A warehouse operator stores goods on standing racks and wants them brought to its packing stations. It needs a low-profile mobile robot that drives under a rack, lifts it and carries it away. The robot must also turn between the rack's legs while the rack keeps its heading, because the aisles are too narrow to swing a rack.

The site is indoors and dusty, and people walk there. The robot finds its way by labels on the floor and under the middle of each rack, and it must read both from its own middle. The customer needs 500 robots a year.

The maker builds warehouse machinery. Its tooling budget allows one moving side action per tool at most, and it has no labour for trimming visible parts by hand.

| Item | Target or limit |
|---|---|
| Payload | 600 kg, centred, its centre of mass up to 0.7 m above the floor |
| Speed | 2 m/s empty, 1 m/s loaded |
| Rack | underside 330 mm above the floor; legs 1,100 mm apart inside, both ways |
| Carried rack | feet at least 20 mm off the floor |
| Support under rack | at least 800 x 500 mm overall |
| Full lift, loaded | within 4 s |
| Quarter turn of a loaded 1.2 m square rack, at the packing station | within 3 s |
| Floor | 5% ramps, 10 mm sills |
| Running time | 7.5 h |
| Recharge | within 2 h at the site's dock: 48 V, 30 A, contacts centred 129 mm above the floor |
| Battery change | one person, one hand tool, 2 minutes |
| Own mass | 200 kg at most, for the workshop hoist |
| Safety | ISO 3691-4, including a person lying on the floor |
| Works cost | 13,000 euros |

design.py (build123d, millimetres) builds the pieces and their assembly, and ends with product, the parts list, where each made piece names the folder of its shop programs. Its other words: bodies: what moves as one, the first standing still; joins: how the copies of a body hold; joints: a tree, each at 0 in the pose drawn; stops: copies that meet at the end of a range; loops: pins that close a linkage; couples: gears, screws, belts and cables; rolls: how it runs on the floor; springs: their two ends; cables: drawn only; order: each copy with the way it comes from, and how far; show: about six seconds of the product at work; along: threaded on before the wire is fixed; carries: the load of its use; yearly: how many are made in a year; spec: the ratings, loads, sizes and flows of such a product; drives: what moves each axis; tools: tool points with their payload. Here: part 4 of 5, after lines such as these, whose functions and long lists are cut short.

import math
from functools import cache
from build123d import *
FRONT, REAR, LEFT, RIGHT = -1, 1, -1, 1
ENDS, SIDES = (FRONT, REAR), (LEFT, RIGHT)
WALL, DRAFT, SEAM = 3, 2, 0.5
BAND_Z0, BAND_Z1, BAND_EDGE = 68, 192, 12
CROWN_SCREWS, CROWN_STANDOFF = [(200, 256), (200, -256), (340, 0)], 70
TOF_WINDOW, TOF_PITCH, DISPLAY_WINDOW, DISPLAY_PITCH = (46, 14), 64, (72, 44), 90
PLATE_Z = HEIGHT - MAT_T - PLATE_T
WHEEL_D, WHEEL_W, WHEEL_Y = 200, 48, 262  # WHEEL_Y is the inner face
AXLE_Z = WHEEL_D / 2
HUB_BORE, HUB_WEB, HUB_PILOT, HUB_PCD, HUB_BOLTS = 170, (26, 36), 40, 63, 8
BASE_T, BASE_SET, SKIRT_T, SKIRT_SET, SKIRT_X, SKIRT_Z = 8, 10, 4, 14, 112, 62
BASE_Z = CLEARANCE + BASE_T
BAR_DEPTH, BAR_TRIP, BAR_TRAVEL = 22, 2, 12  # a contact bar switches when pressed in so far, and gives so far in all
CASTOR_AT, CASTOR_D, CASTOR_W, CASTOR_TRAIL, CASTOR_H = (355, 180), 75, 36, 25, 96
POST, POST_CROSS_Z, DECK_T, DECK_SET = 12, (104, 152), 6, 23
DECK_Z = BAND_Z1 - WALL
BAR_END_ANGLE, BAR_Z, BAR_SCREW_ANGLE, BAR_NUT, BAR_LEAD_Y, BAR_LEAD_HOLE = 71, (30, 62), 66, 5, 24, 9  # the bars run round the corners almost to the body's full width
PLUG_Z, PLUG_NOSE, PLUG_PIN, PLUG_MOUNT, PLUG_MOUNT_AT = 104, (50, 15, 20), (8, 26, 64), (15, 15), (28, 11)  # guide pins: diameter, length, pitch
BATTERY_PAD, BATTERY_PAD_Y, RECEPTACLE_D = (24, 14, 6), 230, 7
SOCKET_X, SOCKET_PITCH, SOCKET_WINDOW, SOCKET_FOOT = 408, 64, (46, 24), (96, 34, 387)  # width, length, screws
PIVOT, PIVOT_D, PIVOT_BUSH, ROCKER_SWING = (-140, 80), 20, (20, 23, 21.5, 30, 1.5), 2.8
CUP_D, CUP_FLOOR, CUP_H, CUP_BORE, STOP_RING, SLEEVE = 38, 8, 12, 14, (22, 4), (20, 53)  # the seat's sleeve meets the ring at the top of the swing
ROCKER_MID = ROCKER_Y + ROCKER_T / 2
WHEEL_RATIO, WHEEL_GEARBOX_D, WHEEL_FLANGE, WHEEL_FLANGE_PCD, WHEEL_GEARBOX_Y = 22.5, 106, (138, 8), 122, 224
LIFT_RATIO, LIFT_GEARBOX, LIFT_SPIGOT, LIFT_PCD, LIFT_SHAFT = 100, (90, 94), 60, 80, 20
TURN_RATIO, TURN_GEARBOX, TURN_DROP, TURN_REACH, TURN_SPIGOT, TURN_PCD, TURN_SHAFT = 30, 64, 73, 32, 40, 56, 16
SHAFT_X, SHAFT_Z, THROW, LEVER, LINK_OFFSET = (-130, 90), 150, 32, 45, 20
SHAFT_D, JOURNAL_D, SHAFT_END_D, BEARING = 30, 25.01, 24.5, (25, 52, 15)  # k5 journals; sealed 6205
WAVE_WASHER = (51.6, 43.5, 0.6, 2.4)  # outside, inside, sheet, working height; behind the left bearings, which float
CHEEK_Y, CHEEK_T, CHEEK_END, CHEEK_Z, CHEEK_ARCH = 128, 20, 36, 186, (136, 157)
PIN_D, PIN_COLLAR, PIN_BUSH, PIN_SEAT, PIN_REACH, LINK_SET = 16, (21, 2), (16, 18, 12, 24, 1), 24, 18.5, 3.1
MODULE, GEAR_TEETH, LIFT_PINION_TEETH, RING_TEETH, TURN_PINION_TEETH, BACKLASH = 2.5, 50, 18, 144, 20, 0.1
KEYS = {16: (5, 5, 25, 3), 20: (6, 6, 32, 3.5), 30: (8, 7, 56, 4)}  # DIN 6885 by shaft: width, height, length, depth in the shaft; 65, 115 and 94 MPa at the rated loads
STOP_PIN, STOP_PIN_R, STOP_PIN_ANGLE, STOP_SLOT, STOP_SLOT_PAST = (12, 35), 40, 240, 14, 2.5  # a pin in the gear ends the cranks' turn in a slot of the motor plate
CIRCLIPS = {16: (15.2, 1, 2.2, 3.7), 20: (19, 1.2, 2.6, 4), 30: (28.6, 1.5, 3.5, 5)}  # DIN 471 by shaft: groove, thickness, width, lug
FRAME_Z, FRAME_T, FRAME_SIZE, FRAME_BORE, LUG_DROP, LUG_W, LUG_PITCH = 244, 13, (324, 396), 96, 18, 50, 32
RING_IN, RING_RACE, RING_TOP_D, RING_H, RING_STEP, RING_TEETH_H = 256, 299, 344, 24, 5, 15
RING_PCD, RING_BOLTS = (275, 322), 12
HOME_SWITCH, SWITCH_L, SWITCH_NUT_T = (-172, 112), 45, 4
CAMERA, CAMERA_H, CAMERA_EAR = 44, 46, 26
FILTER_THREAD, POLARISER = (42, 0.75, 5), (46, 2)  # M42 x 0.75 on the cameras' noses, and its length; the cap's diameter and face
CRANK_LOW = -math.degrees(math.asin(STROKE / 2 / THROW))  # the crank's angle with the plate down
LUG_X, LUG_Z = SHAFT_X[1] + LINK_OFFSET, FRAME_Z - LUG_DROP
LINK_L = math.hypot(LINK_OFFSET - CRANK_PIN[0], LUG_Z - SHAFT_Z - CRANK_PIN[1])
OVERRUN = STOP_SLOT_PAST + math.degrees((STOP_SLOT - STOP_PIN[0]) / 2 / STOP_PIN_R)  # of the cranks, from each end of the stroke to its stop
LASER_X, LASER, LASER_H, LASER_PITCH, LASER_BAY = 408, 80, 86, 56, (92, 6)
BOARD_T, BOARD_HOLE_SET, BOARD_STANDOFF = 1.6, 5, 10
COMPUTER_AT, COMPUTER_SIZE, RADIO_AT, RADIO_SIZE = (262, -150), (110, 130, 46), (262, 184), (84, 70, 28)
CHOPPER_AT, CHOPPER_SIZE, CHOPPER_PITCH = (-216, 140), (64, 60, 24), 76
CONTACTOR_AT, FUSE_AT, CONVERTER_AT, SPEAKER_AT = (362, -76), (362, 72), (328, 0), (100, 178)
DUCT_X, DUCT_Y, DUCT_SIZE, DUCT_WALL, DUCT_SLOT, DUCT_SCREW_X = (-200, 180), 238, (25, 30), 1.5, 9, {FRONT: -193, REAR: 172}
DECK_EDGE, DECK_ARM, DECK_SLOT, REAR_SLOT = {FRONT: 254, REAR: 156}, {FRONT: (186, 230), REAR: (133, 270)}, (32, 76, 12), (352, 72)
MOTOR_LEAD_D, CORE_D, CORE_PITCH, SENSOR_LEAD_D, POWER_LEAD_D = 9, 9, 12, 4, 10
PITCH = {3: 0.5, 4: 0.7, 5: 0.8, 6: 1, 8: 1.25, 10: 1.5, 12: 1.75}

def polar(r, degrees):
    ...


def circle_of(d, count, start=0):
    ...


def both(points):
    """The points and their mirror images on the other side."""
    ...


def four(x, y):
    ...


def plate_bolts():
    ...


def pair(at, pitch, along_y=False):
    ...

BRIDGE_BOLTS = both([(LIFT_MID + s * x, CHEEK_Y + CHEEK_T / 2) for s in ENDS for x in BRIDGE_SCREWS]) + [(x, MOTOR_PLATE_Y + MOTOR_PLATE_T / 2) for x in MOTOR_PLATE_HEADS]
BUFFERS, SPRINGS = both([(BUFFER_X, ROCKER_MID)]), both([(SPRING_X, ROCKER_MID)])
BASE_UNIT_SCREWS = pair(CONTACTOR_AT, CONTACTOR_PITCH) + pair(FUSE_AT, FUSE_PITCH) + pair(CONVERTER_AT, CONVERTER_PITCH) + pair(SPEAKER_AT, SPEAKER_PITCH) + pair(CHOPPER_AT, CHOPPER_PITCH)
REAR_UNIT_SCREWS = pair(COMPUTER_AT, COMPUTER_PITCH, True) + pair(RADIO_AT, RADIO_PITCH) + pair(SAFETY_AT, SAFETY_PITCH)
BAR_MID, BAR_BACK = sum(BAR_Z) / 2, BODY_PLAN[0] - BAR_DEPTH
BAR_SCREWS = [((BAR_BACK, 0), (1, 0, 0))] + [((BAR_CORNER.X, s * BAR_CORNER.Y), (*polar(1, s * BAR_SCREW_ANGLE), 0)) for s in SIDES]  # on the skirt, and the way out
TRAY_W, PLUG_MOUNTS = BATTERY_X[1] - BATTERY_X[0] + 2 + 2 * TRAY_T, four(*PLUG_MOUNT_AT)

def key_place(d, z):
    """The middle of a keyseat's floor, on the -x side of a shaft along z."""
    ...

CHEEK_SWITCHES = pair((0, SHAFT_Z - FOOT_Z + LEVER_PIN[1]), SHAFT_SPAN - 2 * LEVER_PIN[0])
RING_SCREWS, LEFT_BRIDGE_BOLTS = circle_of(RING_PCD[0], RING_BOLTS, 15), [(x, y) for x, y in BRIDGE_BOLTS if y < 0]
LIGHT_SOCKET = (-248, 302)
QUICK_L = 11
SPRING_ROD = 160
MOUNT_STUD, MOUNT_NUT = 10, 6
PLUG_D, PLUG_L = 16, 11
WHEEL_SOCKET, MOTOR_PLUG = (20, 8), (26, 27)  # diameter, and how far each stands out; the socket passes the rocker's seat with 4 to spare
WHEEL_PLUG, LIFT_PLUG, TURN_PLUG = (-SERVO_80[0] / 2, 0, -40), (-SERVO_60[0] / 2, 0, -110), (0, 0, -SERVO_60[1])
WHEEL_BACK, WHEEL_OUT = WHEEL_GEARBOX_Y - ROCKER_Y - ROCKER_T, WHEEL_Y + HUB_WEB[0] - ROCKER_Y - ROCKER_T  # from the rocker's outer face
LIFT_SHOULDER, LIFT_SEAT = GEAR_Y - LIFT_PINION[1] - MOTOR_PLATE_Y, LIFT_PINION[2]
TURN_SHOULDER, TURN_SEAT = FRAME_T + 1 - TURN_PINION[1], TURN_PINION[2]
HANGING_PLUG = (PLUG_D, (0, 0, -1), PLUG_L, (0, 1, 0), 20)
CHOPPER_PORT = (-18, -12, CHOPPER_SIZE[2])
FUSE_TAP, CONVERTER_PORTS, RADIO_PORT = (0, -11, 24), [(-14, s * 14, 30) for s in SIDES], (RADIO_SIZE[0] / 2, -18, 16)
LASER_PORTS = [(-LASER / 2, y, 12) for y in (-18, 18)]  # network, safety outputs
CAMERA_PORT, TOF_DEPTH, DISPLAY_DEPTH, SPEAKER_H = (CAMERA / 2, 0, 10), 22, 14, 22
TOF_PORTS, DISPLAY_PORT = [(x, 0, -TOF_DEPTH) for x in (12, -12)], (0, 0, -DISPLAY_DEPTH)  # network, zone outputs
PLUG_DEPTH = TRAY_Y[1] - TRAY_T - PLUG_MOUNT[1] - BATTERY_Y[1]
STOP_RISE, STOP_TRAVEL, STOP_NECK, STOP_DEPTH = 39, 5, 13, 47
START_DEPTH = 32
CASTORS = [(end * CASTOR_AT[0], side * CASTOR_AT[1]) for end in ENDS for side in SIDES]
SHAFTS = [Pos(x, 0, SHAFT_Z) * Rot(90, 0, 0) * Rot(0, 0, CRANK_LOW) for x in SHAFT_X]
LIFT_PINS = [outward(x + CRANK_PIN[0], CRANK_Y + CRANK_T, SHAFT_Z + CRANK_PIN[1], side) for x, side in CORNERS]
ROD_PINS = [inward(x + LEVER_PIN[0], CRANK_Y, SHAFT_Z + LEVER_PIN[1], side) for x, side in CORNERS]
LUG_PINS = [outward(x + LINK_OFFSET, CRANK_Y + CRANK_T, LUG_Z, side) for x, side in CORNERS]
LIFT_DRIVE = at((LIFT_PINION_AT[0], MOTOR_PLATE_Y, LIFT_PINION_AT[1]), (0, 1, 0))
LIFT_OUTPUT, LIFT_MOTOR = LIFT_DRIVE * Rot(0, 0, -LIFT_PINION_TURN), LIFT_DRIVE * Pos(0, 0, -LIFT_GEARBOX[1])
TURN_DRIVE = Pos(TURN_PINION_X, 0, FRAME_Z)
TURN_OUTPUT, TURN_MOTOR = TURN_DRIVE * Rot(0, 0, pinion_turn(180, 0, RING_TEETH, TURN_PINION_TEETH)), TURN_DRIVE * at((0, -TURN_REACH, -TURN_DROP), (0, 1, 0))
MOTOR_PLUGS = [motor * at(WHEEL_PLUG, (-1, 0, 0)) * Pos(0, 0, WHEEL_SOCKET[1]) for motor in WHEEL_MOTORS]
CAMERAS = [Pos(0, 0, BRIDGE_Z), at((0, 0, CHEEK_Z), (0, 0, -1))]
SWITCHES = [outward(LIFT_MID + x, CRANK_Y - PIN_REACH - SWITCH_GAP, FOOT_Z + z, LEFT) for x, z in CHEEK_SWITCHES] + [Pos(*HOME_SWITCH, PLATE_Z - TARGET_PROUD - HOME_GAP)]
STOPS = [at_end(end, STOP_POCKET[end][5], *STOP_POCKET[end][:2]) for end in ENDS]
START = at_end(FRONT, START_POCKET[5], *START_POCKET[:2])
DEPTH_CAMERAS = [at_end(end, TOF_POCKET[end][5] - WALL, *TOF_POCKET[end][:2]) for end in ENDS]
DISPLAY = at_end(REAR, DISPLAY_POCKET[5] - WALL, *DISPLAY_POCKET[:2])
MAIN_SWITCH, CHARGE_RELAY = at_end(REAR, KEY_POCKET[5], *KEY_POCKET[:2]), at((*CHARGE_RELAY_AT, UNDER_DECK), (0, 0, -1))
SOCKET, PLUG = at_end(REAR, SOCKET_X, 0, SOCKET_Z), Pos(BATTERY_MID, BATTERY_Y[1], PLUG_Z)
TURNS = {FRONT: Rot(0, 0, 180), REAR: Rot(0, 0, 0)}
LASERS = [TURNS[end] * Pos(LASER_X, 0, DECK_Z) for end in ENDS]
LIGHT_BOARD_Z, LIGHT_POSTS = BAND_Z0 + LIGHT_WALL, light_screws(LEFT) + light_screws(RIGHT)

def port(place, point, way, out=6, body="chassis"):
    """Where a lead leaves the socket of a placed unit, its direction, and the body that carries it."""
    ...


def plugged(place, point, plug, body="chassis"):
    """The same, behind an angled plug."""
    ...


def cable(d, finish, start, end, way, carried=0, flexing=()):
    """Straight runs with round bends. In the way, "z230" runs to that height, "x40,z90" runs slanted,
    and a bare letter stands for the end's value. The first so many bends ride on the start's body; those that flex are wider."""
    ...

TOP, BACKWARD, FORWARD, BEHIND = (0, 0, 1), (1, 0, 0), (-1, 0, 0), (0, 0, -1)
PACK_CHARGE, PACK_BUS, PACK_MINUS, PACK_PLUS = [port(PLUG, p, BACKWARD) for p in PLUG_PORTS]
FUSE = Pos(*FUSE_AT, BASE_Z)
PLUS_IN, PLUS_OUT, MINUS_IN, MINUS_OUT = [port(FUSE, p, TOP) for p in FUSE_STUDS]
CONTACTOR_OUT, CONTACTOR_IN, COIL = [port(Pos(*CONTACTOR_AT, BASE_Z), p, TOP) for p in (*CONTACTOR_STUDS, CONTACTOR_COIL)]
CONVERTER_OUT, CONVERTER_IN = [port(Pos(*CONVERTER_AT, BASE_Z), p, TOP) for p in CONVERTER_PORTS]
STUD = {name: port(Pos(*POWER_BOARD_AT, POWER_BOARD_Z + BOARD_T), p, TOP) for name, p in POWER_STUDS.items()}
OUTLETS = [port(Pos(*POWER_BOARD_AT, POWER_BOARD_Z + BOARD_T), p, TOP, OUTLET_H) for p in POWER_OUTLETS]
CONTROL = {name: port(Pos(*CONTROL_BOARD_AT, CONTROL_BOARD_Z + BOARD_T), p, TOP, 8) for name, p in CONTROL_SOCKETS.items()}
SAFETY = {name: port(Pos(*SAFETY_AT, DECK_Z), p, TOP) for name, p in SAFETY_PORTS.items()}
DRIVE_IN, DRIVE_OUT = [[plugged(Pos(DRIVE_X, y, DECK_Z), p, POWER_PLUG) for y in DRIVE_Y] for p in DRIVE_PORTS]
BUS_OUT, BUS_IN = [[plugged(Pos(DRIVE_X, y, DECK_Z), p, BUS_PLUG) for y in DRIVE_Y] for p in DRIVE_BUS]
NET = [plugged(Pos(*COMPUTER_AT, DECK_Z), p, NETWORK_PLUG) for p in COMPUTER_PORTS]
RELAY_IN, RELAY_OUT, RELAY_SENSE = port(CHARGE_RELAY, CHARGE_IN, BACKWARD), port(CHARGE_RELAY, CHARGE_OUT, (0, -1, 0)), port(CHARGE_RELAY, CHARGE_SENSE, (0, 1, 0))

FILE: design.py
CHOPPER_LEAD, KEY_LEAD = port(Pos(*CHOPPER_AT, BASE_Z), CHOPPER_PORT, TOP), port(MAIN_SWITCH, (0, 0, 0), BEHIND, STOP_DEPTH)
WHEEL_LEADS = [port(place, (0, 0, 0), TOP, MOTOR_PLUG[1], f"{name} rocker") for place, name in zip(MOTOR_PLUGS, ("left", "right"))]
LIFT_LEAD, TURN_LEAD = port(LIFT_MOTOR, LIFT_PLUG, FORWARD, PLUG_L), plugged(TURN_MOTOR, TURN_PLUG, HANGING_PLUG, "lift")
SWITCH_LEADS = [port(place, (0, 0, 0), BEHIND, SWITCH_L, body) for place, body in zip(SWITCHES, ("chassis", "chassis", "lift"))]
LASER_LEADS, FIELD_LEADS = [[port(place, p, FORWARD) for place in LASERS] for p in LASER_PORTS]
CAMERA_LEADS = [port(place, CAMERA_PORT, BACKWARD) for place in CAMERAS]
DEPTH_LEADS, ZONE_LEADS = [[port(place, p, BEHIND) for place in DEPTH_CAMERAS] for p in TOF_PORTS]
STOP_LEADS = [port(place, (0, 0, 0), BEHIND, STOP_DEPTH) for place in STOPS]
BAR_LEADS = [port(turn, (BAR_BACK, BAR_LEAD_Y, BAR_MID), FORWARD, 0) for turn in TURNS.values()]
LIGHT_LEADS = [port(Pos(0, 0, LIGHT_BOARD_Z + BOARD_T), p, TOP) for p in both([LIGHT_SOCKET])]
TAP_LEAD, CHARGE_LEAD, START_LEAD = port(FUSE, FUSE_TAP, TOP), port(SOCKET, (0, 0, 0), BEHIND, 10), port(START, (0, 0, 0), BEHIND, START_DEPTH)
DISPLAY_LEAD, RADIO_LEAD = port(DISPLAY, DISPLAY_PORT, BEHIND), port(Pos(*RADIO_AT, DECK_Z), RADIO_PORT, BACKWARD)
SPEAKER_LEAD = port(Pos(*SPEAKER_AT, BASE_Z), (0, 0, SPEAKER_H), TOP)
RED_CORE, BLACK_CORE, SUPPLY_LEAD, MOTOR_LEAD = "#c0281e plastic", "#17181b plastic", "black rubber", "#e8791e plastic"
SIGNAL_LEAD, NETWORK_LEAD, BUS_LEAD, SAFETY_LEAD = "#8a8f96 plastic", "#2f8f4e plastic", "#6b3fa0 plastic", "#e3c21a plastic"

# Rails
#   48 V, 55 A rated and 150 A peak, 125 A fuse: battery, plug, fuse block, contactor, power board, in single cores of 25 mm2.
#   Charging, 30 A on 2 x 6 mm2: socket, charge relay with its 40 A fuse, plug. The dock's pilot feeds the relay's coil, so the pins are dead away from the dock.
#   24 V, 5 A: the converter, on the fuse block's tap ahead of the contactor, feeds the control board. It gives 4.2 A with three brakes lifted and all else on.
#   5 V, 0.5 A and 3.3 V, 0.3 A: made on the control board, for the display, the speaker and its controller.
# Loads
#   Left wheel, lift, turn and right wheel motors: servo drives 1 to 4 (19, 8, 8 and 19 A), behind the power board's fuses (50 A and 2 x 6 mm2 for a wheel's
#     63 A peak, 20 A and 2 x 4 mm2 for the others). One hybrid lead takes phases (3 x 2.5 mm2, thin-walled), brake and two-wire encoder to each motor.
#   Brake chopper: on the power board, behind a 50 A fuse. From 57 V it takes what the battery refuses: 2 kW, against 1.5 kW at the start of a loaded stop.
#   Computer: 24 V and CAN from the control board. Its ports take 24 V and Ethernet to both lasers, both depth cameras, both code cameras and the radio.
#   Start button and three proximity switches: inputs of the control board. Lights (24 V) and speaker (5 V): its transistors. Display: its serial port.
#   Safety controller and the battery's management board: on the control board's CAN bus. The former also takes 24 V, the start button and the key's release from it.
# Stop circuit
#   Inputs of the safety controller, two channels each: both stop buttons, both contact bars, both lasers' field outputs, both depth cameras' zone outputs.
#     It widens the fields with the wheels' speed. The depth cameras watch from the floor up to the lasers' plane, for a person lying down.
#   Its outputs, all pulse-tested: two channels of safe torque off and the brakes' 24 V, with logic supply and CAN to drive 4 and on from drive to drive;
#     and the contactor's coil, whose mirror contact it reads back. The charge relay's auxiliary contact holds the wheels still at the dock.
#   A button, field or zone ramps down at 1 m/s2 under its watch; then it cuts torque, brake supply and contactor, at once if the ramp is missed. The start button resets it.
#   A pressed bar has no ramp: torque and brake supply are cut at once, and within 50 ms the spring brakes bite with 2 x 56 Nm, 1.44 m/s2 or more with the full load.
#   Wherever a field or zone is muted (the last of the way to the dock), it holds the wheels to a safe creep of 0.1 m/s. From that the loaded robot stops in
#     2 mm to switch + 5 to react + 3.5 to brake = 10.5 of the bar's 12 mm, with the covers 15 behind the bar's face. It may then creep away from that bar only.
#   Main switch: off opens the battery's enable loop. Its third position lifts the wheels' brakes, with the torque off, so that the robot can be pushed;
#     a flat battery is swapped first.
# The leads between the decks lie in the two ducts. Leads that flex and the heavy cores are clipped, and bushes line decks and skirts.
CABLES = [
    cable(CORE_D, RED_CORE, PACK_PLUS, PLUS_IN, "x281 x324,y228,z114 x361,y108,z112 x,y,z78 z"),
    cable(CORE_D, BLACK_CORE, PACK_MINUS, MINUS_IN, "x282 x310,y228,z112 x336,y126,z118 x,y,z86 z"),
    cable(CORE_D, RED_CORE, PLUS_OUT, CONTACTOR_IN, "z77 x342,y57,z103 x354,y8,z143 x,y,z123 z"),
    cable(CORE_D, RED_CORE, CONTACTOR_OUT, STUD["plus"], "z148 x293,y-78,z115 z33.5 x-200 x-213,z40 x,y,z103 z"),
    cable(CORE_D, BLACK_CORE, MINUS_OUT, STUD["minus"], "z96 x290,y-66,z90 z33.5 x-207 x-223,z38 x,y,z105 z"),
    cable(POWER_LEAD_D, SUPPLY_LEAD, CHARGE_LEAD, RELAY_IN, "x"),  # plus, minus and pilot
    cable(POWER_LEAD_D, SUPPLY_LEAD, RELAY_OUT, PACK_CHARGE, "y58 x301,y223,z119 x298,y,z x"),
    cable(POWER_LEAD_D, SUPPLY_LEAD, OUTLETS[0], DRIVE_IN[0], "z80 x-360,y-106,z112 x,y,z153 z"),
    cable(9, SUPPLY_LEAD, OUTLETS[1], DRIVE_IN[1], "z83 x,y,z162 z"),
    cable(POWER_LEAD_D, SUPPLY_LEAD, OUTLETS[2], CHOPPER_LEAD, "z105 x-350,y34,z106 x,y,z102 z"),
    cable(9, SUPPLY_LEAD, OUTLETS[3], DRIVE_IN[2], "z79 x,y,z167 z"),
    cable(POWER_LEAD_D, SUPPLY_LEAD, OUTLETS[4], DRIVE_IN[3], "z90 x,y,z156 z"),
    cable(MOTOR_LEAD_D, MOTOR_LEAD, TURN_LEAD, DRIVE_OUT[2], "z102 x-280,y-100 y-32,z177.5 y32 x-304,y,z144 x z", flexing=range(3)),  # hangs in a U that rolls with the stroke
    cable(MOTOR_LEAD_D, MOTOR_LEAD, WHEEL_LEADS[0], DRIVE_OUT[0], "x-96 x-174,z33.5 x-238 z143 x,y z", flexing=range(2)),  # its two bends ahead of the clip take up the swing
    cable(MOTOR_LEAD_D, MOTOR_LEAD, WHEEL_LEADS[1], DRIVE_OUT[3], "x-96 x-174,z33.5 x-238 z143 x,y z", flexing=range(2)),
    cable(MOTOR_LEAD_D, MOTOR_LEAD, LIFT_LEAD, DRIVE_OUT[1], "x-324 y,z118 x,z163 z"),
    cable(5, SUPPLY_LEAD, TAP_LEAD, CONVERTER_IN, "z93 y100 x y z"),
    cable(5, SUPPLY_LEAD, CONVERTER_OUT, CONTROL["supply"], "z93 y-72 x352 z240 y x z"),
    cable(5, SUPPLY_LEAD, CONTROL["computer"], NET[7], "z244 x268 y x z"),
    cable(5, BUS_LEAD, CONTROL["safety"], SAFETY["link"], "z250 y z"),
    cable(5, BUS_LEAD, CONTROL["battery"], PACK_BUS, "z237 x352 y56 z152 x283 y z x"),
    cable(6, BUS_LEAD, SAFETY["drives"], BUS_IN[3], "z260 y240 z214 x-216 x-232,z x-319 y x"),
    cable(6, BUS_LEAD, BUS_OUT[3], BUS_IN[2], "x-319 y x"),
    cable(6, BUS_LEAD, BUS_OUT[2], BUS_IN[1], "x-319 y x"),
    cable(6, BUS_LEAD, BUS_OUT[1], BUS_IN[0], "x-319 y x"),
    cable(SENSOR_LEAD_D, SAFETY_LEAD, SAFETY["contactor"], COIL, "z262 y x356 z128 x,z116 z"),
    cable(SENSOR_LEAD_D, SAFETY_LEAD, SAFETY["charge relay"], RELAY_SENSE, "z246 y-59 z220 x340 z172 x,z164 z y"),
    cable(5, SAFETY_LEAD, SAFETY["front stop"], STOP_LEADS[0], "z260 y-244 z202 x-348 y-200 z y x"),
    cable(5, SAFETY_LEAD, SAFETY["rear stop"], STOP_LEADS[1], "z250 x353 z198 y100,z188 z168 y,z156 z x"),
    cable(SENSOR_LEAD_D, SAFETY_LEAD, SAFETY["front bar"], BAR_LEADS[0], "z246 y230 z196 x-208 x-216,y224 x-232 x-244,z180 x-420 y z x"),
    cable(SENSOR_LEAD_D, SAFETY_LEAD, SAFETY["rear bar"], BAR_LEADS[1], "z256 x352 y80 z176 x416 z y x"),
    cable(SENSOR_LEAD_D, SAFETY_LEAD, SAFETY["front laser"], FIELD_LEADS[0], "z262 y230 z202 x-212 x-220,z192 x-332 y12 y4,z y x"),
    cable(SENSOR_LEAD_D, SAFETY_LEAD, SAFETY["rear laser"], FIELD_LEADS[1], "z246 x347 z y x"),
    cable(SENSOR_LEAD_D, SAFETY_LEAD, SAFETY["front depth camera"], ZONE_LEADS[0], "z262 y246 z202 x-348 y200 z160 x-404 y z x"),
    cable(SENSOR_LEAD_D, SAFETY_LEAD, SAFETY["rear depth camera"], ZONE_LEADS[1], "z238 x344 z160 y z x"),
    cable(5, NETWORK_LEAD, NET[0], LASER_LEADS[0], "z244 x224 y-244 z208 x-328 z260 y z x"),
    cable(5, NETWORK_LEAD, NET[1], DEPTH_LEADS[0], "z248 y-238 z212 x-312 x-320,z216 x-348 y-52 z x-401 y x"),
    cable(5, NETWORK_LEAD, NET[2], CAMERA_LEADS[0], "z256 y4 z194 x148 x136,z x57 x48,y x"),
    cable(5, NETWORK_LEAD, NET[3], CAMERA_LEADS[1], "z246 x256 y-80 z194 y-16 x144 x132,z x64 x52,y x"),
    cable(5, NETWORK_LEAD, NET[4], RADIO_LEAD, "z250 x292 y x339 z x"),
    cable(5, NETWORK_LEAD, NET[5], DEPTH_LEADS[1], "z250 y-84 x356,y-68 y60 z148 x316 y x360 x372,z x"),
    cable(5, NETWORK_LEAD, NET[6], LASER_LEADS[1], "z244 y z x"),
    cable(SENSOR_LEAD_D, SIGNAL_LEAD, CONTROL["main switch"], KEY_LEAD, "z250 y-72 x346 z160 y-140 x340,y-170 y z x"),
    cable(SENSOR_LEAD_D, SIGNAL_LEAD, CONTROL["start"], START_LEAD, "z230 x208,z238 z262 y230 z214 x-367 y148 z x-393 y x"),
    cable(SENSOR_LEAD_D, SIGNAL_LEAD, CONTROL["display"], DISPLAY_LEAD, "z234 x340 y-84 z y x"),
    cable(SENSOR_LEAD_D, SIGNAL_LEAD, CONTROL["speaker"], SPEAKER_LEAD, "z234 y144 z192 x140 z84 y x z"),
    cable(SENSOR_LEAD_D, SIGNAL_LEAD, CONTROL["left lights"], LIGHT_LEADS[0], "z228 x224,z236 z256 y-230 x192 z214 x-216 z194 y-224,z184 z164 y x z"),
    cable(SENSOR_LEAD_D, SIGNAL_LEAD, CONTROL["right lights"], LIGHT_LEADS[1], "z230 x224,z238 z262 y246 z214 x-212 y292 x-180 y260 z104 y x z"),
    cable(SENSOR_LEAD_D, SIGNAL_LEAD, SWITCH_LEADS[0], CONTROL["low switch"], "y-89 x72 x84,z180 x100 x116,y-68 x132 x140,z192 x z234 y z"),
    cable(SENSOR_LEAD_D, SIGNAL_LEAD, SWITCH_LEADS[1], CONTROL["high switch"], "y-89 z128 x136 z198 x208 y-60 z256 y z236 x,z228 z"),
    cable(SENSOR_LEAD_D, SIGNAL_LEAD, SWITCH_LEADS[2], CONTROL["home switch"], "z217 x-128,y44,z241 x-206 x-240,y100,z212 x-216,y206,z180 y268 x-172 z208 x-208 y230 x z236 y z", 4, range(2, 5)),  # a wide bow between its two clips takes up the stroke
]


# ---------------------------------------------------------------- product

def made(material, finish, *names):
    return {name: {"folder": name.lower().replace(" ", "_"), "material": material, "finish": finish} for name in names}


def standard(size, *names, finish=None):
    return {name: {"bought": size, **({"finish": finish} if finish else {})} for name in names}


def unit(name, material, finish, grams, threads=()):
    return {"bought": name, "material": material, "finish": finish, "grams": grams, **({"threads": list(threads)} if threads else {})}


def tapped(points, d, z0, z1, male=False, pitch=None):
    return [{"male": male, "d": d, "pitch": pitch or PITCH[d], "from": [x, y, z0], "to": [x, y, z1]} for x, y in points]


def standoff(d, length, grams):
    name = f"male-female hexagon standoff M{d} x {length} + 6, brass"
    return unit(name, "brass", "nickel", grams, tapped([(0, 0)], d, 0, -6, True) + tapped([(0, 0)], d, length, length - 8))


def circlip(d, grams):
    return {**unit(f"shaft circlip DIN 471 {d} x {CIRCLIPS[d][1]}", "spring steel", "blackened spring steel", grams), "flexible": True}


def bush(sizes, grams):
    return unit("flanged composite bush {} x {} x {}, flange {}".format(*sizes), "mild steel strip with sintered bronze and PTFE lining", "tin-plated steel", grams)


def key(d, grams):
    return unit("parallel key DIN6885 A {} x {} x {}, steel C45".format(*KEYS[d]), "steel C45", "bright steel", grams)


def clip(size, grams):
    return unit(f"P-clip for {size} mm cable, hole for M4", "PA6", BLACK, grams)


def n(name, *numbers):
    """Copies of a piece, by their numbers or ranges of them."""
    return [f"{name}-{k}" for number in numbers for k in (number if isinstance(number, range) else [number])]


def run(name, count, group=0):
    """So many copies of a piece: its first run of them, or a later one."""
    return n(name, range(group * count + 1, (group + 1) * count + 1))


def put(copies, way=(0, 0, 1), travel=60):
    return {"put": [copies] if isinstance(copies, str) else copies, "from": list(way), "travel": travel}


def group(name, *steps):
    return {"group": name, "steps": list(steps)}


def hinge(name, on, point, axis, **more):
    return {"name": name, "type": "hinge", "on": on, "moves": name, "at": list(point), "axis": list(axis), **more}


def lift_at(crank):
    """How far the plate is raised at that angle of the cranks."""
    x, z = polar(THROW, crank)
    return SHAFT_Z + z + math.sqrt(LINK_L ** 2 - (LINK_OFFSET - x) ** 2) - LUG_Z


ORANGE, BLACK, BLACK_PAINT, ZINC, GREY = "#d9631e plastic", "#17181b plastic", "#17181b paint", "zinc steel", "#3c4046 plastic"
WHEEL_UNIT = f"wheel drive: 48 V 900 W servo motor with 2.5 Nm brake, encoder and hybrid socket, planetary gearbox {WHEEL_RATIO}:1, 36 Nm"
LIFT_UNIT = f"48 V 400 W servo motor with brake and absolute encoder, planetary gearbox {LIFT_RATIO}:1, 110 Nm"
TURN_UNIT = f"48 V 400 W servo motor with brake and encoder, right-angle planetary gearbox {TURN_RATIO}:1, 30 Nm"
CASTOR_UNIT = "heavy swivel castor, top plate 82 x 82, 75 x 36 conductive polyurethane, 300 kg"
RING_UNIT = f"four-point ball slewing ring {RING_IN} x 365 x 29 with lip seals, {RING_TEETH} outside teeth of module {MODULE}"
STOP_UNIT, START_UNIT = "latching emergency stop button for a 22.3 mm hole, 30 mm mushroom, two NC contacts", "push button 22 mm, flush, 1 NO, 24 V"
KEY_UNIT = "key switch 22 mm, three positions (off, on, brakes released), 2 NO, 24 V"
LASER_UNIT = "safety laser scanner 270 degrees, PL d, two OSSD outputs, fields switched by speed, 24 V 4 W, Ethernet"

PIECES = {
    **made("mild steel S235", BLACK_PAINT, "Castor seat tube", "Castor guard", "Skirt", "Battery tray"),
    **made("structural steel S355", BLACK_PAINT, "Base plate", "Long rib", "Cross rib", "Pivot lug", "Castor seat plate"),
    **made("mild steel S235", ZINC, "Socket bracket", "Stop bracket", "Motor plate", "Lift frame"),
    **made("structural steel S355", ZINC, "Rocker", "Rocker hub", "Castor pad", "Spring cup", "Crank", "Link", "Coupling rod", "Lug"),
    **made("aluminium 6061-T6", "aluminium", "Post", "Door post", "Front deck", "Rear deck", "Wheel hub", "Cheek", "Bridge"),
    **made("aluminium 6061-T6", BLACK_PAINT, "Top plate"),
    **made("aluminium 5052-H32", "#7f8790 paint", "Centre disc", "Marker plate"),
    **made("alloy steel 42CrMo4", "blackened steel", "Crankshaft", "Pivot pin", "Guide rod", "Lift gear", "Lift pinion", "Turn pinion"),
    **made("case-hardening steel 16MnCr5", "steel", "Crank pin"),
    **made("free-cutting steel 11SMnPb30", ZINC, "Spring seat", "End washer"),
    **made("spring steel", "blackened steel", "Spring"),
    **made("TPU", "#1d1e21 plastic", "Tyre"),
    **made("rubber NBR", "#454a53 rubber", "Mat"),
    **made("acrylic", "#0e1016 plastic", "Window"),
    **made("ABS", ORANGE, "Front cover", "Rear cover", "Left door", "Right door"),
    **made("ABS", BLACK, "Front upper cover", "Rear upper cover", "Front fascia", "Rear fascia", "Wheel arch", "Hub cap", "Shroud", "Camera hood"),
    **made("PC", "#7dffa8 plastic", "Left diffuser", "Right diffuser"),
    **made("FR4", "green", "Power board", "Control board", "Left light board", "Right light board"),

    **standard("ISO4762 M8x16", "Castor screw"), **standard("ISO4762 M8x20", "Wheel screw"), **standard("ISO4762 M8x25", "Lug screw", "Ring screw"),
    **standard("ISO4762 M6x20", "Wheel gearbox screw", "Bridge screw"), **standard("ISO4762 M5x16", "Guide screw"), **standard("ISO4762 M5x10", "Bracket screw"),
    **standard("ISO4762 M4x12", "Camera screw", "Laser screw"), **standard("ISO4762 M4x8", "Plug screw"),
    **standard("ISO4762 M4x10", "Socket screw", "Base unit screw", "Drive screw", "Rear unit screw", "Relay screw", "Stop bracket screw"),
    **standard("ISO10642 M8x25", "Cheek screw"), **standard("ISO10642 M8x25", "Plate screw", finish="blackened steel"),
    **standard("ISO10642 M6x20", "Motor plate screw", "Lift gearbox screw"), **standard("ISO10642 M6x16", "End screw"),
    **standard("ISO10642 M5x20", "Turn gearbox screw", "Post screw"), **standard("ISO10642 M5x16", "Deck screw"), **standard("ISO10642 M3x10", "Disc screw"),
    **standard("ISO7380 M4x10", "Hub cap screw", "Shroud screw", "Hood screw", "Ledge screw", "Upper cover screw", finish="blackened steel"),
    **standard("ISO7380 M4x12", "Fascia screw", "Door screw", finish="blackened steel"), **standard("ISO7380 M4x8", "Arch screw", "Bar screw", "Clip screw", "Duct screw", finish="blackened steel"),
    **standard("ISO7380 M3x8", "Board screw", "Light screw", "Panel screw", finish="blackened steel"),
    **standard("ISO4026 M6x10", "Crank set screw"), **standard("ISO4026 M8x10", "Home target"), **standard("ISO2338 8x20", "Cheek dowel"),
    **standard(f"ROD M10x{SPRING_ROD}", "Spring rod"), **standard("ISO4032 M10", "Rod nut"), **standard("ISO7040 M10", "Preload nut"),
    **standard("BEARING 6205", "Bearing outer ring", "Bearing inner ring"),

    "Wave washer": {**unit("wave spring washer for bearing 6205, {} x {} x {}, 100 N".format(*WAVE_WASHER), "spring steel", "bright steel", 2.85), "flexible": True},
    "Stop pin": unit("hardened dowel pin {} m6 x {}, steel, ISO 8734".format(*STOP_PIN), "hardened steel, 60 HRC", "ground steel", 31),
    "Thumb screw": unit(f"captive fast-lead thumb screw 4 x {QUICK_L}, four starts", "steel", ZINC, 14, tapped([(0, 0)], 4, -WALL, -QUICK_L, True, 1)),
    "Door fastener": unit(f"captive fast-lead panel screw 4 x {QUICK_L}, four starts, hexagon socket", "steel", "blackened steel", 1.6, tapped([(0, 0)], 4, -WALL, -QUICK_L, True, 1)),
    "Receptacle": unit(f"flanged press-in receptacle for fast-lead screws, self-locking, for a {RECEPTACLE_D} mm hole", "steel", ZINC, 2.8, tapped([(0, 0)], 4, 0.2 - POST, 1, pitch=1)),
    "Board standoff": standoff(3, BOARD_STANDOFF, 2), "Light standoff": standoff(3, BAND_Z0 - BASE_Z, 8), "Cover standoff": standoff(4, CROWN_STANDOFF, 24),
    "Key 5": key(TURN_SHAFT, 4.7), "Key 6": key(LIFT_SHAFT, 8.6), "Key 8": key(SHAFT_D, 23.8),
    "Pin circlip": circlip(PIN_D, 0.8), "Pivot circlip": circlip(PIVOT_D, 1.3), "Gear circlip": circlip(SHAFT_D, 3.3),
    "Pin bush": bush(PIN_BUSH, 6.3), "Pivot bush": bush(PIVOT_BUSH, 20),
    "Guide bearing": unit("flanged linear plain bearing 20 x 32 x 45, polymer liner", "aluminium", "aluminium", 80),
    "Buffer": unit("stop buffer 25 x 20, 90 Shore A, one stud M6 x 8", "polyurethane rubber", "black rubber", 18, tapped([(0, 0)], 6, 0, -BASE_T, True)),
    "Stop ring": unit(f"buffer washer {STOP_RING[0]} x {CUP_BORE} x {STOP_RING[1]}, 90 Shore A", "polyurethane rubber", "black rubber", 1.1),
    "Battery pad": unit("conical rubber stop buffer {0} x {2}, one stud M4 x 6".format(*BATTERY_PAD), "rubber", "black rubber", 5, tapped([(0, 0)], 4, 0, -DECK_T, True)),
    "Plug mount": unit("rubber buffer mount {} x {} M4, stud 10 mm and tapped hole".format(*PLUG_MOUNT), "rubber", "black rubber", 7.6,
                       tapped([(0, 0)], 4, 0, -MOUNT_STUD, True) + tapped([(0, 0)], 4, PLUG_MOUNT[1], PLUG_MOUNT[1] - MOUNT_NUT)),
    "Castor plate": unit(CASTOR_UNIT, "steel", ZINC, 420), "Castor fork": unit(CASTOR_UNIT, "steel", ZINC, 420), "Castor wheel": unit(CASTOR_UNIT, "polyurethane on steel", GREY, 650),
    "Wheel gearbox": unit(WHEEL_UNIT, "steel", "steel", 2900),
    "Wheel gearbox output": unit(WHEEL_UNIT, "steel", "steel", 1300, tapped(circle_of(HUB_PCD, HUB_BOLTS), 8, WHEEL_OUT, WHEEL_OUT - 14)),
    "Wheel motor": unit(WHEEL_UNIT, "aluminium", BLACK_PAINT, 2600, [{"male": True, "d": WHEEL_SOCKET[0], "pitch": 1, "from": list(WHEEL_PLUG), "to": [WHEEL_PLUG[0] - WHEEL_SOCKET[1], *WHEEL_PLUG[1:]]}]),
    "Wheel motor rotor": unit(WHEEL_UNIT, "steel", "steel", 850),
    "Motor plug": unit("keyed hybrid cable plug with locking ring, 3 x 30 A and 4 signal pins, for 9 mm cable", "PA6", GREY, 30, tapped([(0, 0)], WHEEL_SOCKET[0], 1 - WHEEL_SOCKET[1], 0, pitch=1)),
    "Lift gearbox": unit(LIFT_UNIT, "steel", "steel", 3100, tapped(circle_of(LIFT_PCD, 4), 6, 0, -14)),
    "Lift gearbox output": unit(LIFT_UNIT, "steel", "steel", 550, tapped([(0, 0)], 6, LIFT_SHOULDER + LIFT_SEAT - 0.5, LIFT_SHOULDER + LIFT_SEAT - 16.5)),
    "Lift motor": unit(LIFT_UNIT, "aluminium", BLACK_PAINT, 1250), "Lift motor rotor": unit(LIFT_UNIT, "steel", "steel", 350),
    "Turn gearbox": unit(TURN_UNIT, "steel", "steel", 1500, tapped(circle_of(TURN_PCD, 4, 45), 5, 0, -12)),
    "Turn gearbox output": unit(TURN_UNIT, "steel", "steel", 450, tapped([(0, 0)], 6, TURN_SHOULDER + TURN_SEAT - 0.5, TURN_SHOULDER + TURN_SEAT - 16.5)),
    "Turn motor": unit(TURN_UNIT, "aluminium", BLACK_PAINT, 1250), "Turn motor rotor": unit(TURN_UNIT, "steel", "steel", 350),
    "Slewing ring inner": unit(RING_UNIT, "alloy steel 42CrMo4", "steel", 3100),
    "Slewing ring outer": unit(RING_UNIT, "alloy steel 42CrMo4", "steel", 5400, tapped(plate_bolts(), 8, RING_H + RING_STEP, RING_H + RING_STEP - 18)),
    "Battery": unit("lithium iron phosphate battery 48 V 30 Ah, 150 A peak, in a steel case with ears, with management board, enable loop, protection and thermistor", "steel", "#2c5c9c paint", 16000),
    "Battery plug": unit("blind-mate battery connector 48 V 160 A with guide pins, charge and bus pins", "PA6", GREY, 190,
                         [{"male": False, "d": 4, "pitch": PITCH[4], "from": [x, PLUG_DEPTH, z], "to": [x, PLUG_DEPTH - MOUNT_STUD - 2, z]} for x, z in PLUG_MOUNTS]),
    "Charging socket": unit("docking socket 48 V 30 A with funnel and pilot contact", "PA6", BLACK, 220, tapped(pair((0, 0), SOCKET_PITCH), 4, 0, 10)),
    "Contactor": unit("DC contactor 48 V 150 A with precharge and mirror contact, coil 24 V 4 W", "PA6", BLACK, 260),
    "Charge relay": unit("charge relay 48 V 40 A in a case, with 40 A 58 V fuse and auxiliary contact, coil 24 V 2 W", "PA6", BLACK, 210),
    "Brake chopper": unit("brake chopper 57 V with 1.5 ohm resistor, 2 kW for 2 s, with thermal cut-out", "aluminium", "aluminium", 220),
    "Safety controller": unit("safety controller 24 V 3 W, PL e, with two-channel inputs, pulse-tested outputs, speed monitoring and CANopen Safety", "PC", "#e3c21a plastic", 190),
    "Fuse block": unit("fuse block with 125 A 58 V main fuse, fused 5 A tap and minus bar", "PA6", "#b3261e plastic", 170),
    "Converter": unit("DC converter 48 V to 24 V 120 W", "aluminium", "aluminium", 260),
    "Servo drive": unit("servo drive 48 V, 20 A and 63 A peak, CANopen Safety, brake output with release input, two-channel safe torque off", "aluminium", "#b3261e paint", 350),
    "Computer": unit("fanless navigation computer 24 V 25 W with inertial sensor", "aluminium", GREY, 900),
    "Radio": unit("Wi-Fi client 24 V 4 W with two antennas", "ABS", BLACK, 200),
    "Speaker": unit("speaker 8 ohm 3 W in a case", "ABS", BLACK, 50),
    "Laser scanner": unit(LASER_UNIT, "aluminium", "#8d949c paint", 480, tapped(four(LASER_PITCH / 2, LASER_PITCH / 2), 4, 0, 10)), "Laser hood": unit(LASER_UNIT, "PC", "#08080a plastic", 120),
    "Code camera": unit("code camera with infrared ring light, 24 V 3 W, Ethernet", "aluminium", GREY, 130, tapped([(0, 0)], FILTER_THREAD[0], CAMERA_H, CAMERA_H - FILTER_THREAD[2] - 1, True, FILTER_THREAD[1])),
    "Polariser": unit("crossed polarising filter cap for a ring light, 850 nm, 500:1, M{} x {}".format(*FILTER_THREAD), "glass", "clear", 11, tapped([(0, 0)], FILTER_THREAD[0], -FILTER_THREAD[2], 0, pitch=FILTER_THREAD[1])),
    "Depth camera": unit("time-of-flight camera 24 V 4 W, Ethernet, two switched zone outputs", "aluminium", "#08080a plastic", 75, tapped(pair((0, 0), TOF_PITCH), 3, 0, -8)),
    "Display": unit("touch display 3.2 inch, 5 V 1 W, serial", "ABS", "#101822 plastic", 90, tapped(pair((0, 0), DISPLAY_PITCH), 3, 0, -8)),
    "Proximity switch": unit("inductive proximity switch M8 x 1, 24 V PNP, 4 mm range", "brass", "nickel", 15, tapped([(0, 0)], 8, -0.4, 5 - SWITCH_L, True, 1)),
    "Switch nut": unit("thin lock nut M8 x 1, 13 across flats, brass", "brass", "nickel", 3, tapped([(0, 0)], 8, -SWITCH_NUT_T, 0, pitch=1)),
    "Motor lead clip": clip(MOTOR_LEAD_D, 1), "Core clip": clip(f"2 x {CORE_D}", 1.5), "Sensor lead clip": clip(SENSOR_LEAD_D, 0.6),
    "Cable duct": unit("self-closing cable trunking {} x {}, cut to length".format(*DUCT_SIZE), "PVC", "#8a8f96 plastic", 76),
    "Slot bush": unit("push-in oblong cable bush {} x {}".format(*DECK_SLOT), "rubber EPDM", "black rubber", 2.5),
    "Lead bush": unit(f"push-in cable bush for a {BAR_LEAD_HOLE} mm hole", "rubber EPDM", "black rubber", 0.4),
    "Contact bar": unit(f"safety contact edge {BAR_Z[1] - BAR_Z[0]} x {BAR_DEPTH} on its rail, bent to order, switching at {BAR_TRIP} mm, {BAR_TRAVEL} mm of travel at 250 N, two normally closed contact chains, 24 V",
                        "rubber EPDM", "black rubber", 480,
                        [{"male": False, "d": 4, "pitch": PITCH[4], "from": [*p, BAR_MID], "to": list(Vector(*p, BAR_MID) + Vector(out) * BAR_NUT)} for p, out in BAR_SCREWS]),
    "Stop button body": unit(STOP_UNIT, "PA6", BLACK, 14, tapped([(0, 0)], 22, -STOP_NECK, -0.5, True, 1.5)), "Stop button head": unit(STOP_UNIT, "PA6", "#b01c18 plastic", 9),
    "Stop button nut": unit(STOP_UNIT, "PA6", GREY, 4, tapped([(0, 0)], 22, -6, 0, pitch=1.5)), "Stop button contacts": unit(STOP_UNIT, "PA6", GREY, 28),
    "Start button": unit(START_UNIT, "PA6", BLACK, 20, tapped([(0, 0)], 22, -16, -0.5, True, 1.5)), "Start button nut": unit(START_UNIT, "PA6", GREY, 4, tapped([(0, 0)], 22, -6, 0, pitch=1.5)),
    "Main switch": unit(KEY_UNIT, "zinc alloy", "chrome", 36, tapped([(0, 0)], 22, -STOP_NECK, -0.5, True, 1.5)),
    "Main switch nut": unit(KEY_UNIT, "PA6", GREY, 4, tapped([(0, 0)], 22, -6, 0, pitch=1.5)), "Main switch contacts": unit(KEY_UNIT, "PA6", GREY, 28),
}
PIECES["Base plate"]["threads"] = tapped(SPRINGS, 10, BASE_T, 0)
PIECES["Cheek"]["threads"] = tapped(CHEEK_SWITCHES, 8, CHEEK_T, 0, pitch=1)
PIECES["Lift frame"]["threads"] = tapped([HOME_SWITCH], 8, FRAME_T, 0, pitch=1)

SIDE_NAMES, END_NAMES = {1: "left", 2: "right"}, {1: "front", 2: "rear"}
CORNER_NAMES = dict(enumerate((f"{end} {side}" for end in END_NAMES.values() for side in SIDE_NAMES.values()), 1))
OUT, IN, DOWNWARD = {1: (0, -1, 0), 2: (0, 1, 0)}, {1: (0, 1, 0), 2: (0, -1, 0)}, (0, 0, -1)
AWAY, BACK = {1: (-1, 0, 0), 2: (1, 0, 0)}, {1: (1, 0, 0), 2: (-1, 0, 0)}
ACROSS, ROLLING = (0, -1, 0), (0, -1, 0)
BODIES, JOINTS, LOOPS, COUPLES, JOINS = {"chassis": ["Base plate-1"]}, [], [], [], []

JOINS += [[copy, "Base plate-1", "weld"] for name in ("Long rib", "Cross rib", "Pivot lug", "Castor seat tube", "Castor guard", "Skirt") for copy in run(name, 2)]  # MAG fillet welds
JOINS += [["Stop pin-1", "Lift gear-1", "press"]] + [[copy, "Base plate-1", "press"] for copy in run("Cheek dowel", 2)]
JOINS += [[copy, f"Door post-{k}", "press"] for k in (1, 2) for copy in run("Receptacle", 2, k - 1)]
JOINS += [[copy, "Front deck-1", "press"] for copy in run("Slot bush", 4)] + [[copy, "Rear deck-1", "press"] for copy in n("Slot bush", 5, 6)]
JOINS += [[f"Lead bush-{k}", f"Skirt-{k}", "press"] for k in END_NAMES]
JOINS += [[copy, "Top plate-1", "glue"] for copy in ("Mat-1", "Window-1", "Marker plate-1")]
for k, name in SIDE_NAMES.items():
    side = SIDES[k - 1]
    BODIES[f"{name} rocker"] = [f"{piece}-{k}" for piece in ("Rocker", "Rocker hub", "Castor pad", "Spring cup", "Stop ring", "Wheel gearbox", "Wheel motor", "Motor plug", "Castor plate")]
    BODIES[f"{name} rocker"] += n("Pivot bush", k, k + 2) + run("Wheel gearbox screw", 6, k - 1) + run("Castor screw", 4, k - 1)
    BODIES[f"{name} wheel"] = [f"{piece}-{k}" for piece in ("Wheel gearbox output", "Wheel hub", "Tyre", "Hub cap")] + run("Wheel screw", HUB_BOLTS, k - 1) + run("Hub cap screw", 3, k - 1)
    BODIES[f"{name} wheel rotor"] = n("Wheel motor rotor", k)
    BODIES[f"{name} coupling rod"] = n("Coupling rod", k) + n("Pin bush", 4 + k, 6 + k)
    JOINTS += [hinge(f"{name} rocker", "chassis", (PIVOT[0], side * ROCKER_MID, PIVOT[1]), ACROSS, range=[-ROCKER_SWING, ROCKER_SWING]),  # 10 mm each way at the castor
               hinge(f"{name} wheel", f"{name} rocker", (0, side * (WHEEL_Y + WHEEL_W / 2), AXLE_Z), ROLLING),
               hinge(f"{name} wheel rotor", f"{name} rocker", (0, side * WHEEL_GEARBOX_Y, AXLE_Z), ROLLING)]
    COUPLES += [{"follows": f"{name} wheel rotor", "drive": f"{name} wheel", "ratio": WHEEL_RATIO, "between": [f"Wheel motor rotor-{k}", f"Wheel gearbox output-{k}"], "unit": True}]
    JOINS += [[f"Castor seat plate-{k}", f"Castor seat tube-{k}", "weld"], ["Battery tray-1", f"Long rib-{k}", "weld"], [f"Tyre-{k}", f"Wheel hub-{k}", "overmould"]]
    JOINS += [[f"{piece}-{k}", f"Rocker-{k}", "weld"] for piece in ("Rocker hub", "Castor pad", "Spring cup")]  # MAG fillet welds, in a jig; the cup's runs all round the tail
    JOINS += [[copy, f"Rocker hub-{k}", "press"] for copy in n("Pivot bush", k, k + 2)] + [[copy, f"Coupling rod-{k}", "press"] for copy in n("Pin bush", 4 + k, 6 + k)]
for k, name in END_NAMES.items():
    pair_of = (2 * k - 1, 2 * k)
    BODIES[f"{name} crankshaft"] = n("Crankshaft", k) + [copy for piece in ("Crank", "Crank set screw", "Bearing inner ring") for copy in n(piece, *pair_of)]
    BODIES[f"{name} crankshaft"] += [copy for piece in ("Crank pin", "Pin circlip") for j in pair_of for copy in n(piece, j, 4 + j)]
    BODIES[f"{name} stop button"] = n("Stop button head", k)
    JOINTS += [hinge(f"{name} crankshaft", "chassis", (SHAFT_X[k - 1], 0, SHAFT_Z), ACROSS),
               {"name": f"{name} stop button", "type": "slide", "on": "chassis", "moves": f"{name} stop button", "at": list(STOPS[k - 1].position), "axis": BACK[k], "range": [0, STOP_TRAVEL],
                "holds_by": [f"Stop button head-{k}", f"Stop button body-{k}"]}]
for k, name in SIDE_NAMES.items():
    JOINTS += [hinge(f"{name} coupling rod", "front crankshaft", ROD_PINS[k - 1].position, ACROSS)]
    LOOPS += [{"between": [f"{name} coupling rod", "rear crankshaft"], "at": list(ROD_PINS[k + 1].position), "axis": ACROSS}]
for k, name in CORNER_NAMES.items():
    (end, side), (x, y) = name.split(), CASTORS[k - 1]
    BODIES |= {f"{name} link": n("Link", k) + n("Pin bush", k, 8 + k), f"{name} castor": n("Castor fork", k), f"{name} castor wheel": n("Castor wheel", k)}
    JOINTS += [hinge(f"{name} link", f"{end} crankshaft", LIFT_PINS[k - 1].position, ACROSS),
               hinge(f"{name} castor", f"{side} rocker" if end == "front" else "chassis", (x, y, CASTOR_H), (0, 0, 1)),
               hinge(f"{name} castor wheel", f"{name} castor", (x + CASTOR_TRAIL, y, CASTOR_D / 2), ROLLING)]
    LOOPS += [{"between": [f"{name} link", "lift"], "at": list(LUG_PINS[k - 1].position), "axis": ACROSS}]
    JOINS += [[copy, f"Crank-{k}", "press"] for copy in n("Crank pin", k, 4 + k)] + [[f"Crank pin-{8 + k}", f"Lug-{k}", "press"]]
    JOINS += [[copy, f"Link-{k}", "press"] for copy in n("Pin bush", k, 8 + k)]
    JOINS += [[f"Bearing inner ring-{k}", f"Crankshaft-{(k + 1) // 2}", "press"]]
BODIES["front crankshaft"] += ["Lift gear-1", "Stop pin-1", "Key 8-1", *run("Gear circlip", 2)]
BODIES |= {
    "lift pinion": ["Lift gearbox output-1", "Lift pinion-1", "Key 6-1", "End washer-9", "End screw-9"], "lift rotor": ["Lift motor rotor-1"],
    "lift": ["Lift frame-1", "Turn gearbox-1", "Turn motor-1", "Slewing ring inner-1", "Shroud-1", "Proximity switch-3", "Switch nut-3", "Sensor lead clip-2", "Clip screw-7", *run("Lug", 4), *run("Lug screw", 8), *run("Guide rod", 4),
             *run("End washer", 8), *run("End screw", 8), *run("Crank pin", 4, 2), *run("Pin circlip", 4, 2), *run("Turn gearbox screw", 4), *run("Ring screw", RING_BOLTS), *run("Shroud screw", 4)],
    "turn pinion": ["Turn gearbox output-1", "Turn pinion-1", "Key 5-1", "End washer-10", "End screw-10"], "turn rotor": ["Turn motor rotor-1"],
    "plate": ["Slewing ring outer-1", "Top plate-1", "Mat-1", "Centre disc-1", "Window-1", "Marker plate-1", "Home target-1", *run("Plate screw", RING_BOLTS), *run("Disc screw", 4)],
}
LIFT_STOPS = [round(lift_at(way * (OVERRUN - CRANK_LOW)), 3) for way in (-1, 1)]
JOINTS += [
    {"name": "lift", "type": "slide", "on": "chassis", "moves": "lift", "at": [0, 0, FRAME_Z], "axis": [0, 0, 1], "range": LIFT_STOPS},
    hinge("lift pinion", "chassis", LIFT_DRIVE.position, ACROSS), hinge("lift rotor", "chassis", LIFT_MOTOR.position, ACROSS),
    hinge("plate", "lift", (0, 0, PLATE_Z), (0, 0, 1)), hinge("turn pinion", "lift", TURN_DRIVE.position, (0, 0, 1)), hinge("turn rotor", "lift", TURN_MOTOR.position, ACROSS),
]
COUPLES += [
    {"follows": "lift pinion", "drive": "front crankshaft", "ratio": -GEAR_TEETH / LIFT_PINION_TEETH, "between": ["Lift pinion-1", "Lift gear-1"]},
    {"follows": "lift rotor", "drive": "lift pinion", "ratio": LIFT_RATIO, "between": ["Lift motor rotor-1", "Lift gearbox output-1"], "unit": True},
    {"follows": "turn pinion", "drive": "plate", "ratio": -RING_TEETH / TURN_PINION_TEETH, "between": ["Turn pinion-1", "Slewing ring outer-1"]},
    {"follows": "turn rotor", "drive": "turn pinion", "ratio": TURN_RATIO, "between": ["Turn motor rotor-1", "Turn gearbox output-1"], "unit": True},
]


def key_way(place):
    return tuple(Plane(place * key_place(SHAFT_D, 0)).z_dir)


def castor(k):
    return [f"Castor {part}-{k}" for part in ("plate", "fork", "wheel")]


def gearmotor(name, k=1):
    return [f"{name} {part}-{k}" for part in ("gearbox", "gearbox output", "motor", "motor rotor")]


def rocker_steps(k):
    name = SIDE_NAMES[k]
    return [
        group(f"{name} drive",
              put(f"Rocker-{k}"), put(f"Rocker hub-{k}", OUT[k]), put(f"Castor pad-{k}", DOWNWARD), put(f"Spring cup-{k}"),
              put(f"Pivot bush-{k}", IN[k]), put(f"Pivot bush-{k + 2}", OUT[k]), put(castor(k), DOWNWARD), put(run("Castor screw", 4, k - 1), DOWNWARD, 100),
              put(gearmotor("Wheel", k), OUT[k], 200), put(run("Wheel gearbox screw", 6, k - 1), OUT[k]),
              group(f"{name} wheel", put(f"Wheel hub-{k}"), {"put": [f"Tyre-{k}"], "in_place": "poured"}),
              put(f"@{name} wheel", OUT[k]), put(run("Wheel screw", HUB_BOLTS, k - 1), OUT[k]),
              put(f"Hub cap-{k}", OUT[k]), put(run("Hub cap screw", 3, k - 1), OUT[k])),
        put(f"@{name} drive", travel=200), put(f"Pivot pin-{k}", OUT[k], 90), put(f"Pivot circlip-{k}", IN[k], 12), put(f"Motor plug-{k}", AWAY[1], 20)]


def bar_steps(k, end):
    screws = [put(copy, [-end * v for v in out], 20) for copy, (_, out) in zip(run("Bar screw", len(BAR_SCREWS), k - 1), BAR_SCREWS)]
    return [put(f"Lead bush-{k}", BACK[k], 10), put(f"Contact bar-{k}", AWAY[k], 240), *screws]


def bearing_steps(k):
    return [put([f"Bearing outer ring-{j}", f"Bearing inner ring-{j}"], OUT[2 - j % 2], 90) for j in (2 * k - 1, 2 * k)]


def crank_steps(k):
    name = SIDE_NAMES[k]
    cranks = [step for j in (k, k + 2) for step in (group(f"crank {j}", put(f"Crank-{j}"), put(f"Crank pin-{j}", OUT[k]), put(f"Crank pin-{4 + j}", IN[k])), put(f"@crank {j}", OUT[k]))]
    return [group(f"{name} cranks", put(f"Coupling rod-{k}"), put(n("Pin bush", 4 + k, 6 + k), OUT[k]), *cranks, put(n("Pin circlip", 4 + k, 6 + k), IN[k], 12)), put(f"@{name} cranks", OUT[k])]


def link_steps(j):
    k = 2 - j % 2
    return [group(f"link {j}", put(f"Link-{j}"), put(n("Pin bush", j, 8 + j), IN[k])), put(f"@link {j}", OUT[k]), put(n("Pin circlip", j, 8 + j), OUT[k], 12)]


def fascia_steps(k, *fittings):
    name = END_NAMES[k]
    fascia_copy = f"{name.title()} fascia-1"
    return [group(f"{name} panel", put(fascia_copy), put([f"Stop button body-{k}", f"Stop button head-{k}"], AWAY[k]), put(f"Stop button nut-{k}", BACK[k]), put(f"Stop button contacts-{k}", BACK[k]),
                  put(f"Depth camera-{k}", BACK[k]), put(run("Panel screw", 2, k - 1), AWAY[k]), *fittings),
            put(f"@{name} panel", AWAY[k], 120), put(run("Fascia screw", 4, k - 1), AWAY[k])]


def deck_steps(k, bushes, *brackets):
    return [put(bushes, DOWNWARD), put([f"Laser scanner-{k}", f"Laser hood-{k}"]), put(run("Laser screw", 4, k - 1), DOWNWARD),
            put(n("Stop bracket", *brackets), DOWNWARD), put([copy for j in brackets for copy in run("Stop bracket screw", 2, j - 1)], DOWNWARD, 100)]


def board_steps(k, board):
    return [put(run("Board standoff", 6, k - 1)), put(board), put(run("Board screw", 6, k - 1))]


# The left cheek is screwed to the bridge last, once the base has set its place.
LAST_BRIDGE_SCREWS = n("Bridge screw", *[k for k, bolt in enumerate(BRIDGE_BOLTS, 1) if bolt in LEFT_BRIDGE_BOLTS])

# Screws and nuts of running gear, lift, plate and posts go in with medium threadlocker. The slewing ring is shifted in its holes to set the pinion's backlash.
ORDER = [
    put("Base plate-1"), put(run("Long rib", 2)), put(run("Pivot lug", 2)), put(run("Castor seat tube", 2)), put(run("Castor seat plate", 2)), put(run("Cross rib", 2)),
    put(run("Skirt", 2)), put(run("Castor guard", 2)), put("Battery tray-1"), put(run("Cheek dowel", 2)), put("Camera hood-1"), put(run("Hood screw", 2)),
    *bar_steps(1, FRONT), *bar_steps(2, REAR),
    *[step for k in (3, 4) for step in (put(castor(k), DOWNWARD, 100), put(run("Castor screw", 4, k - 1), DOWNWARD, 100))],
    put(run("Motor lead clip", 2) + run("Core clip", 2)), put(run("Clip screw", 4)),
    put(run("Buffer", 2)), put(run("Spring rod", 2)), put(run("Rod nut", 2), travel=170), *rocker_steps(1), *rocker_steps(2),
    put(run("Stop ring", 2), travel=100), put(run("Spring", 2), travel=100), put(run("Spring seat", 2), travel=80), put(run("Preload nut", 2)),
    put(run("Light standoff", 6)), *[{"put": [f"{name.title()} {part}-1"], "path": [[0, 0, rise], [-60, 60 * OUT[k][1], 0]]}
                                     for k, name in SIDE_NAMES.items() for part, rise in (("diffuser", 4), ("light board", 22))],
    put(run("Light screw", 6)),
    put(["Contactor-1", "Fuse block-1", "Converter-1", "Speaker-1", "Brake chopper-1"]), put(run("Base unit screw", len(BASE_UNIT_SCREWS))),
    group("charging inlet", put("Socket bracket-1"), put("Charging socket-1", AWAY[2]), put(run("Socket screw", 2), BACK[2])), put("@charging inlet"), put(run("Bracket screw", 2)),
    group("floating plug", put("Battery plug-1"), put(run("Plug mount", 4), OUT[2])), put("@floating plug", IN[2]), put(run("Plug screw", 4), OUT[2]), *board_steps(1, "Power board-1"),
    group("lift module",
          group("lift drive", put("Motor plate-1"), put(gearmotor("Lift"), IN[2]), put(run("Lift gearbox screw", 4), OUT[2]), put("Key 6-1", key_way(LIFT_OUTPUT), 10),
                put("Lift pinion-1", OUT[2]), put("End washer-9", OUT[2]), put("End screw-9", OUT[2])),
          group("geared shaft", put("Crankshaft-1"), put("Gear circlip-1", OUT[2], 150), put("Key 8-1", key_way(SHAFTS[0]), 10),
                group("gear", put("Lift gear-1"), put("Stop pin-1", OUT[2])), put("@gear", OUT[2], 150), put("Gear circlip-2", OUT[2], 90)),
          put("@lift drive"), put("@geared shaft", OUT[2], 350), *bearing_steps(1), group("plain shaft", put("Crankshaft-2"), *bearing_steps(2)), put("@plain shaft"),
          group("left cheek", put("Cheek-1"), put(run("Wave washer", 2), IN[1], 30)), put("@left cheek", OUT[1], 90), put("Cheek-2", OUT[2], 90),
          put(run("Proximity switch", 2), OUT[1]), put(run("Switch nut", 2), IN[1], 30), *crank_steps(1), *crank_steps(2), put(run("Crank set screw", 4), key_way(SHAFTS[0]), 20),
          group("bridge", put("Bridge-1"), put(run("Guide bearing", 4)), put(run("Guide screw", 16)), put("Code camera-1"), put(run("Camera screw", 2)),
                put("Code camera-2", DOWNWARD), put(run("Camera screw", 2, 1), DOWNWARD), put("Polariser-1"), put("Polariser-2", DOWNWARD)),
          put("@bridge"), put([copy for copy in run("Bridge screw", len(BRIDGE_BOLTS)) if copy not in LAST_BRIDGE_SCREWS]),
          group("lift table", put("Lift frame-1"), put(run("Lug", 4), DOWNWARD), put(run("Lug screw", 8)), put(n("Crank pin", 9, 11), OUT[1]), put(n("Crank pin", 10, 12), OUT[2]),
                put(run("Guide rod", 4), DOWNWARD), put(run("End washer", 4, 1)), put(run("End screw", 4, 1)), put(gearmotor("Turn"), DOWNWARD), put(run("Turn gearbox screw", 4)),
                put("Key 5-1", key_way(TURN_OUTPUT), 10), put("Turn pinion-1"), put("End washer-10"), put("End screw-10"), put("Proximity switch-3"), put("Switch nut-3", travel=40),
                put("Sensor lead clip-2", DOWNWARD), put("Clip screw-7", DOWNWARD)),
          put("@lift table", travel=160), put(run("End washer", 4), DOWNWARD), put(run("End screw", 4), DOWNWARD), *[step for j in CORNER_NAMES for step in link_steps(j)]),
    put("@lift module", travel=220), put(run("Cheek screw", 8), DOWNWARD), put(run("Motor plate screw", 2), DOWNWARD), put(LAST_BRIDGE_SCREWS, travel=90),
    put(["Slewing ring inner-1", "Slewing ring outer-1"]), put(run("Ring screw", RING_BOLTS)),
    *[step for k in (1, 2) for step in (group(f"door post {k}", put(f"Door post-{k}"), put(run("Receptacle", 2, k - 1), IN[1], 20)), put(f"@door post {k}"))],
    put(run("Post", 8)), put(run("Post screw", 10), DOWNWARD),
    group("front equipment", put("Front deck-1"), put(run("Servo drive", 4)), put(run("Drive screw", 8)), *deck_steps(1, run("Slot bush", 4), 1),
          put(["Motor lead clip-3", "Sensor lead clip-1"], DOWNWARD), put(n("Clip screw", 5, 6), DOWNWARD)),
    put("@front equipment", travel=160),
    group("rear equipment", put("Rear deck-1"), put(["Computer-1", "Radio-1", "Safety controller-1"]), put(run("Rear unit screw", len(REAR_UNIT_SCREWS))), *board_steps(2, "Control board-1"),
          *deck_steps(2, n("Slot bush", 5, 6), 2, 3), put(["Charge relay-1", "Battery pad-1"], DOWNWARD), put(run("Relay screw", 2), DOWNWARD, 100)),
    {"put": ["@rear equipment"], "path": [[0, 0, 2], [40, 0, 0], [0, 0, 180]]}, put(run("Deck screw", 10)),
    put(run("Cable duct", 2)), put(run("Duct screw", 4)), put("Shroud-1", travel=100), put(run("Shroud screw", 4)),
    *fascia_steps(1, put("Start button-1", AWAY[1]), put("Start button nut-1", BACK[1])),
    *fascia_steps(2, put("Display-1", BACK[2]), put(run("Panel screw", 2, 2), AWAY[2]), put("Main switch-1", AWAY[2]), put("Main switch nut-1", BACK[2]), put("Main switch contacts-1", BACK[2])),
    {"put": ["Front cover-1"], "path": [[0, 0, 24], [-360, 0, 0]]}, put("Rear cover-1", AWAY[2], 200), put(run("Ledge screw", 8)),
    *[step for k in SIDE_NAMES for step in (put(f"Wheel arch-{k}", OUT[k]), put(run("Arch screw", 2, k - 1), OUT[k]))],
    put(run("Cover standoff", 6)), *[{"put": [f"{name.title()} upper cover-1"], "path": [[0, 0, 72], [460 * AWAY[k][0], 0, 0]]} for k, name in END_NAMES.items()],
    put(run("Upper cover screw", 6)),  # by the same ways, all covers come off under the raised plate
    put("Battery-1", OUT[1], 600), put(run("Thumb screw", 2), OUT[1]),
    put("Left door-1", OUT[1]), put(run("Door fastener", 2), OUT[1]), put("Right door-1", OUT[2]), put(run("Door screw", 2), OUT[2]),
    group("load plate", put("Top plate-1"), put("Home target-1"), put("Centre disc-1"), put(run("Disc screw", 4)), put("Window-1"), put("Marker plate-1"), put("Mat-1")),
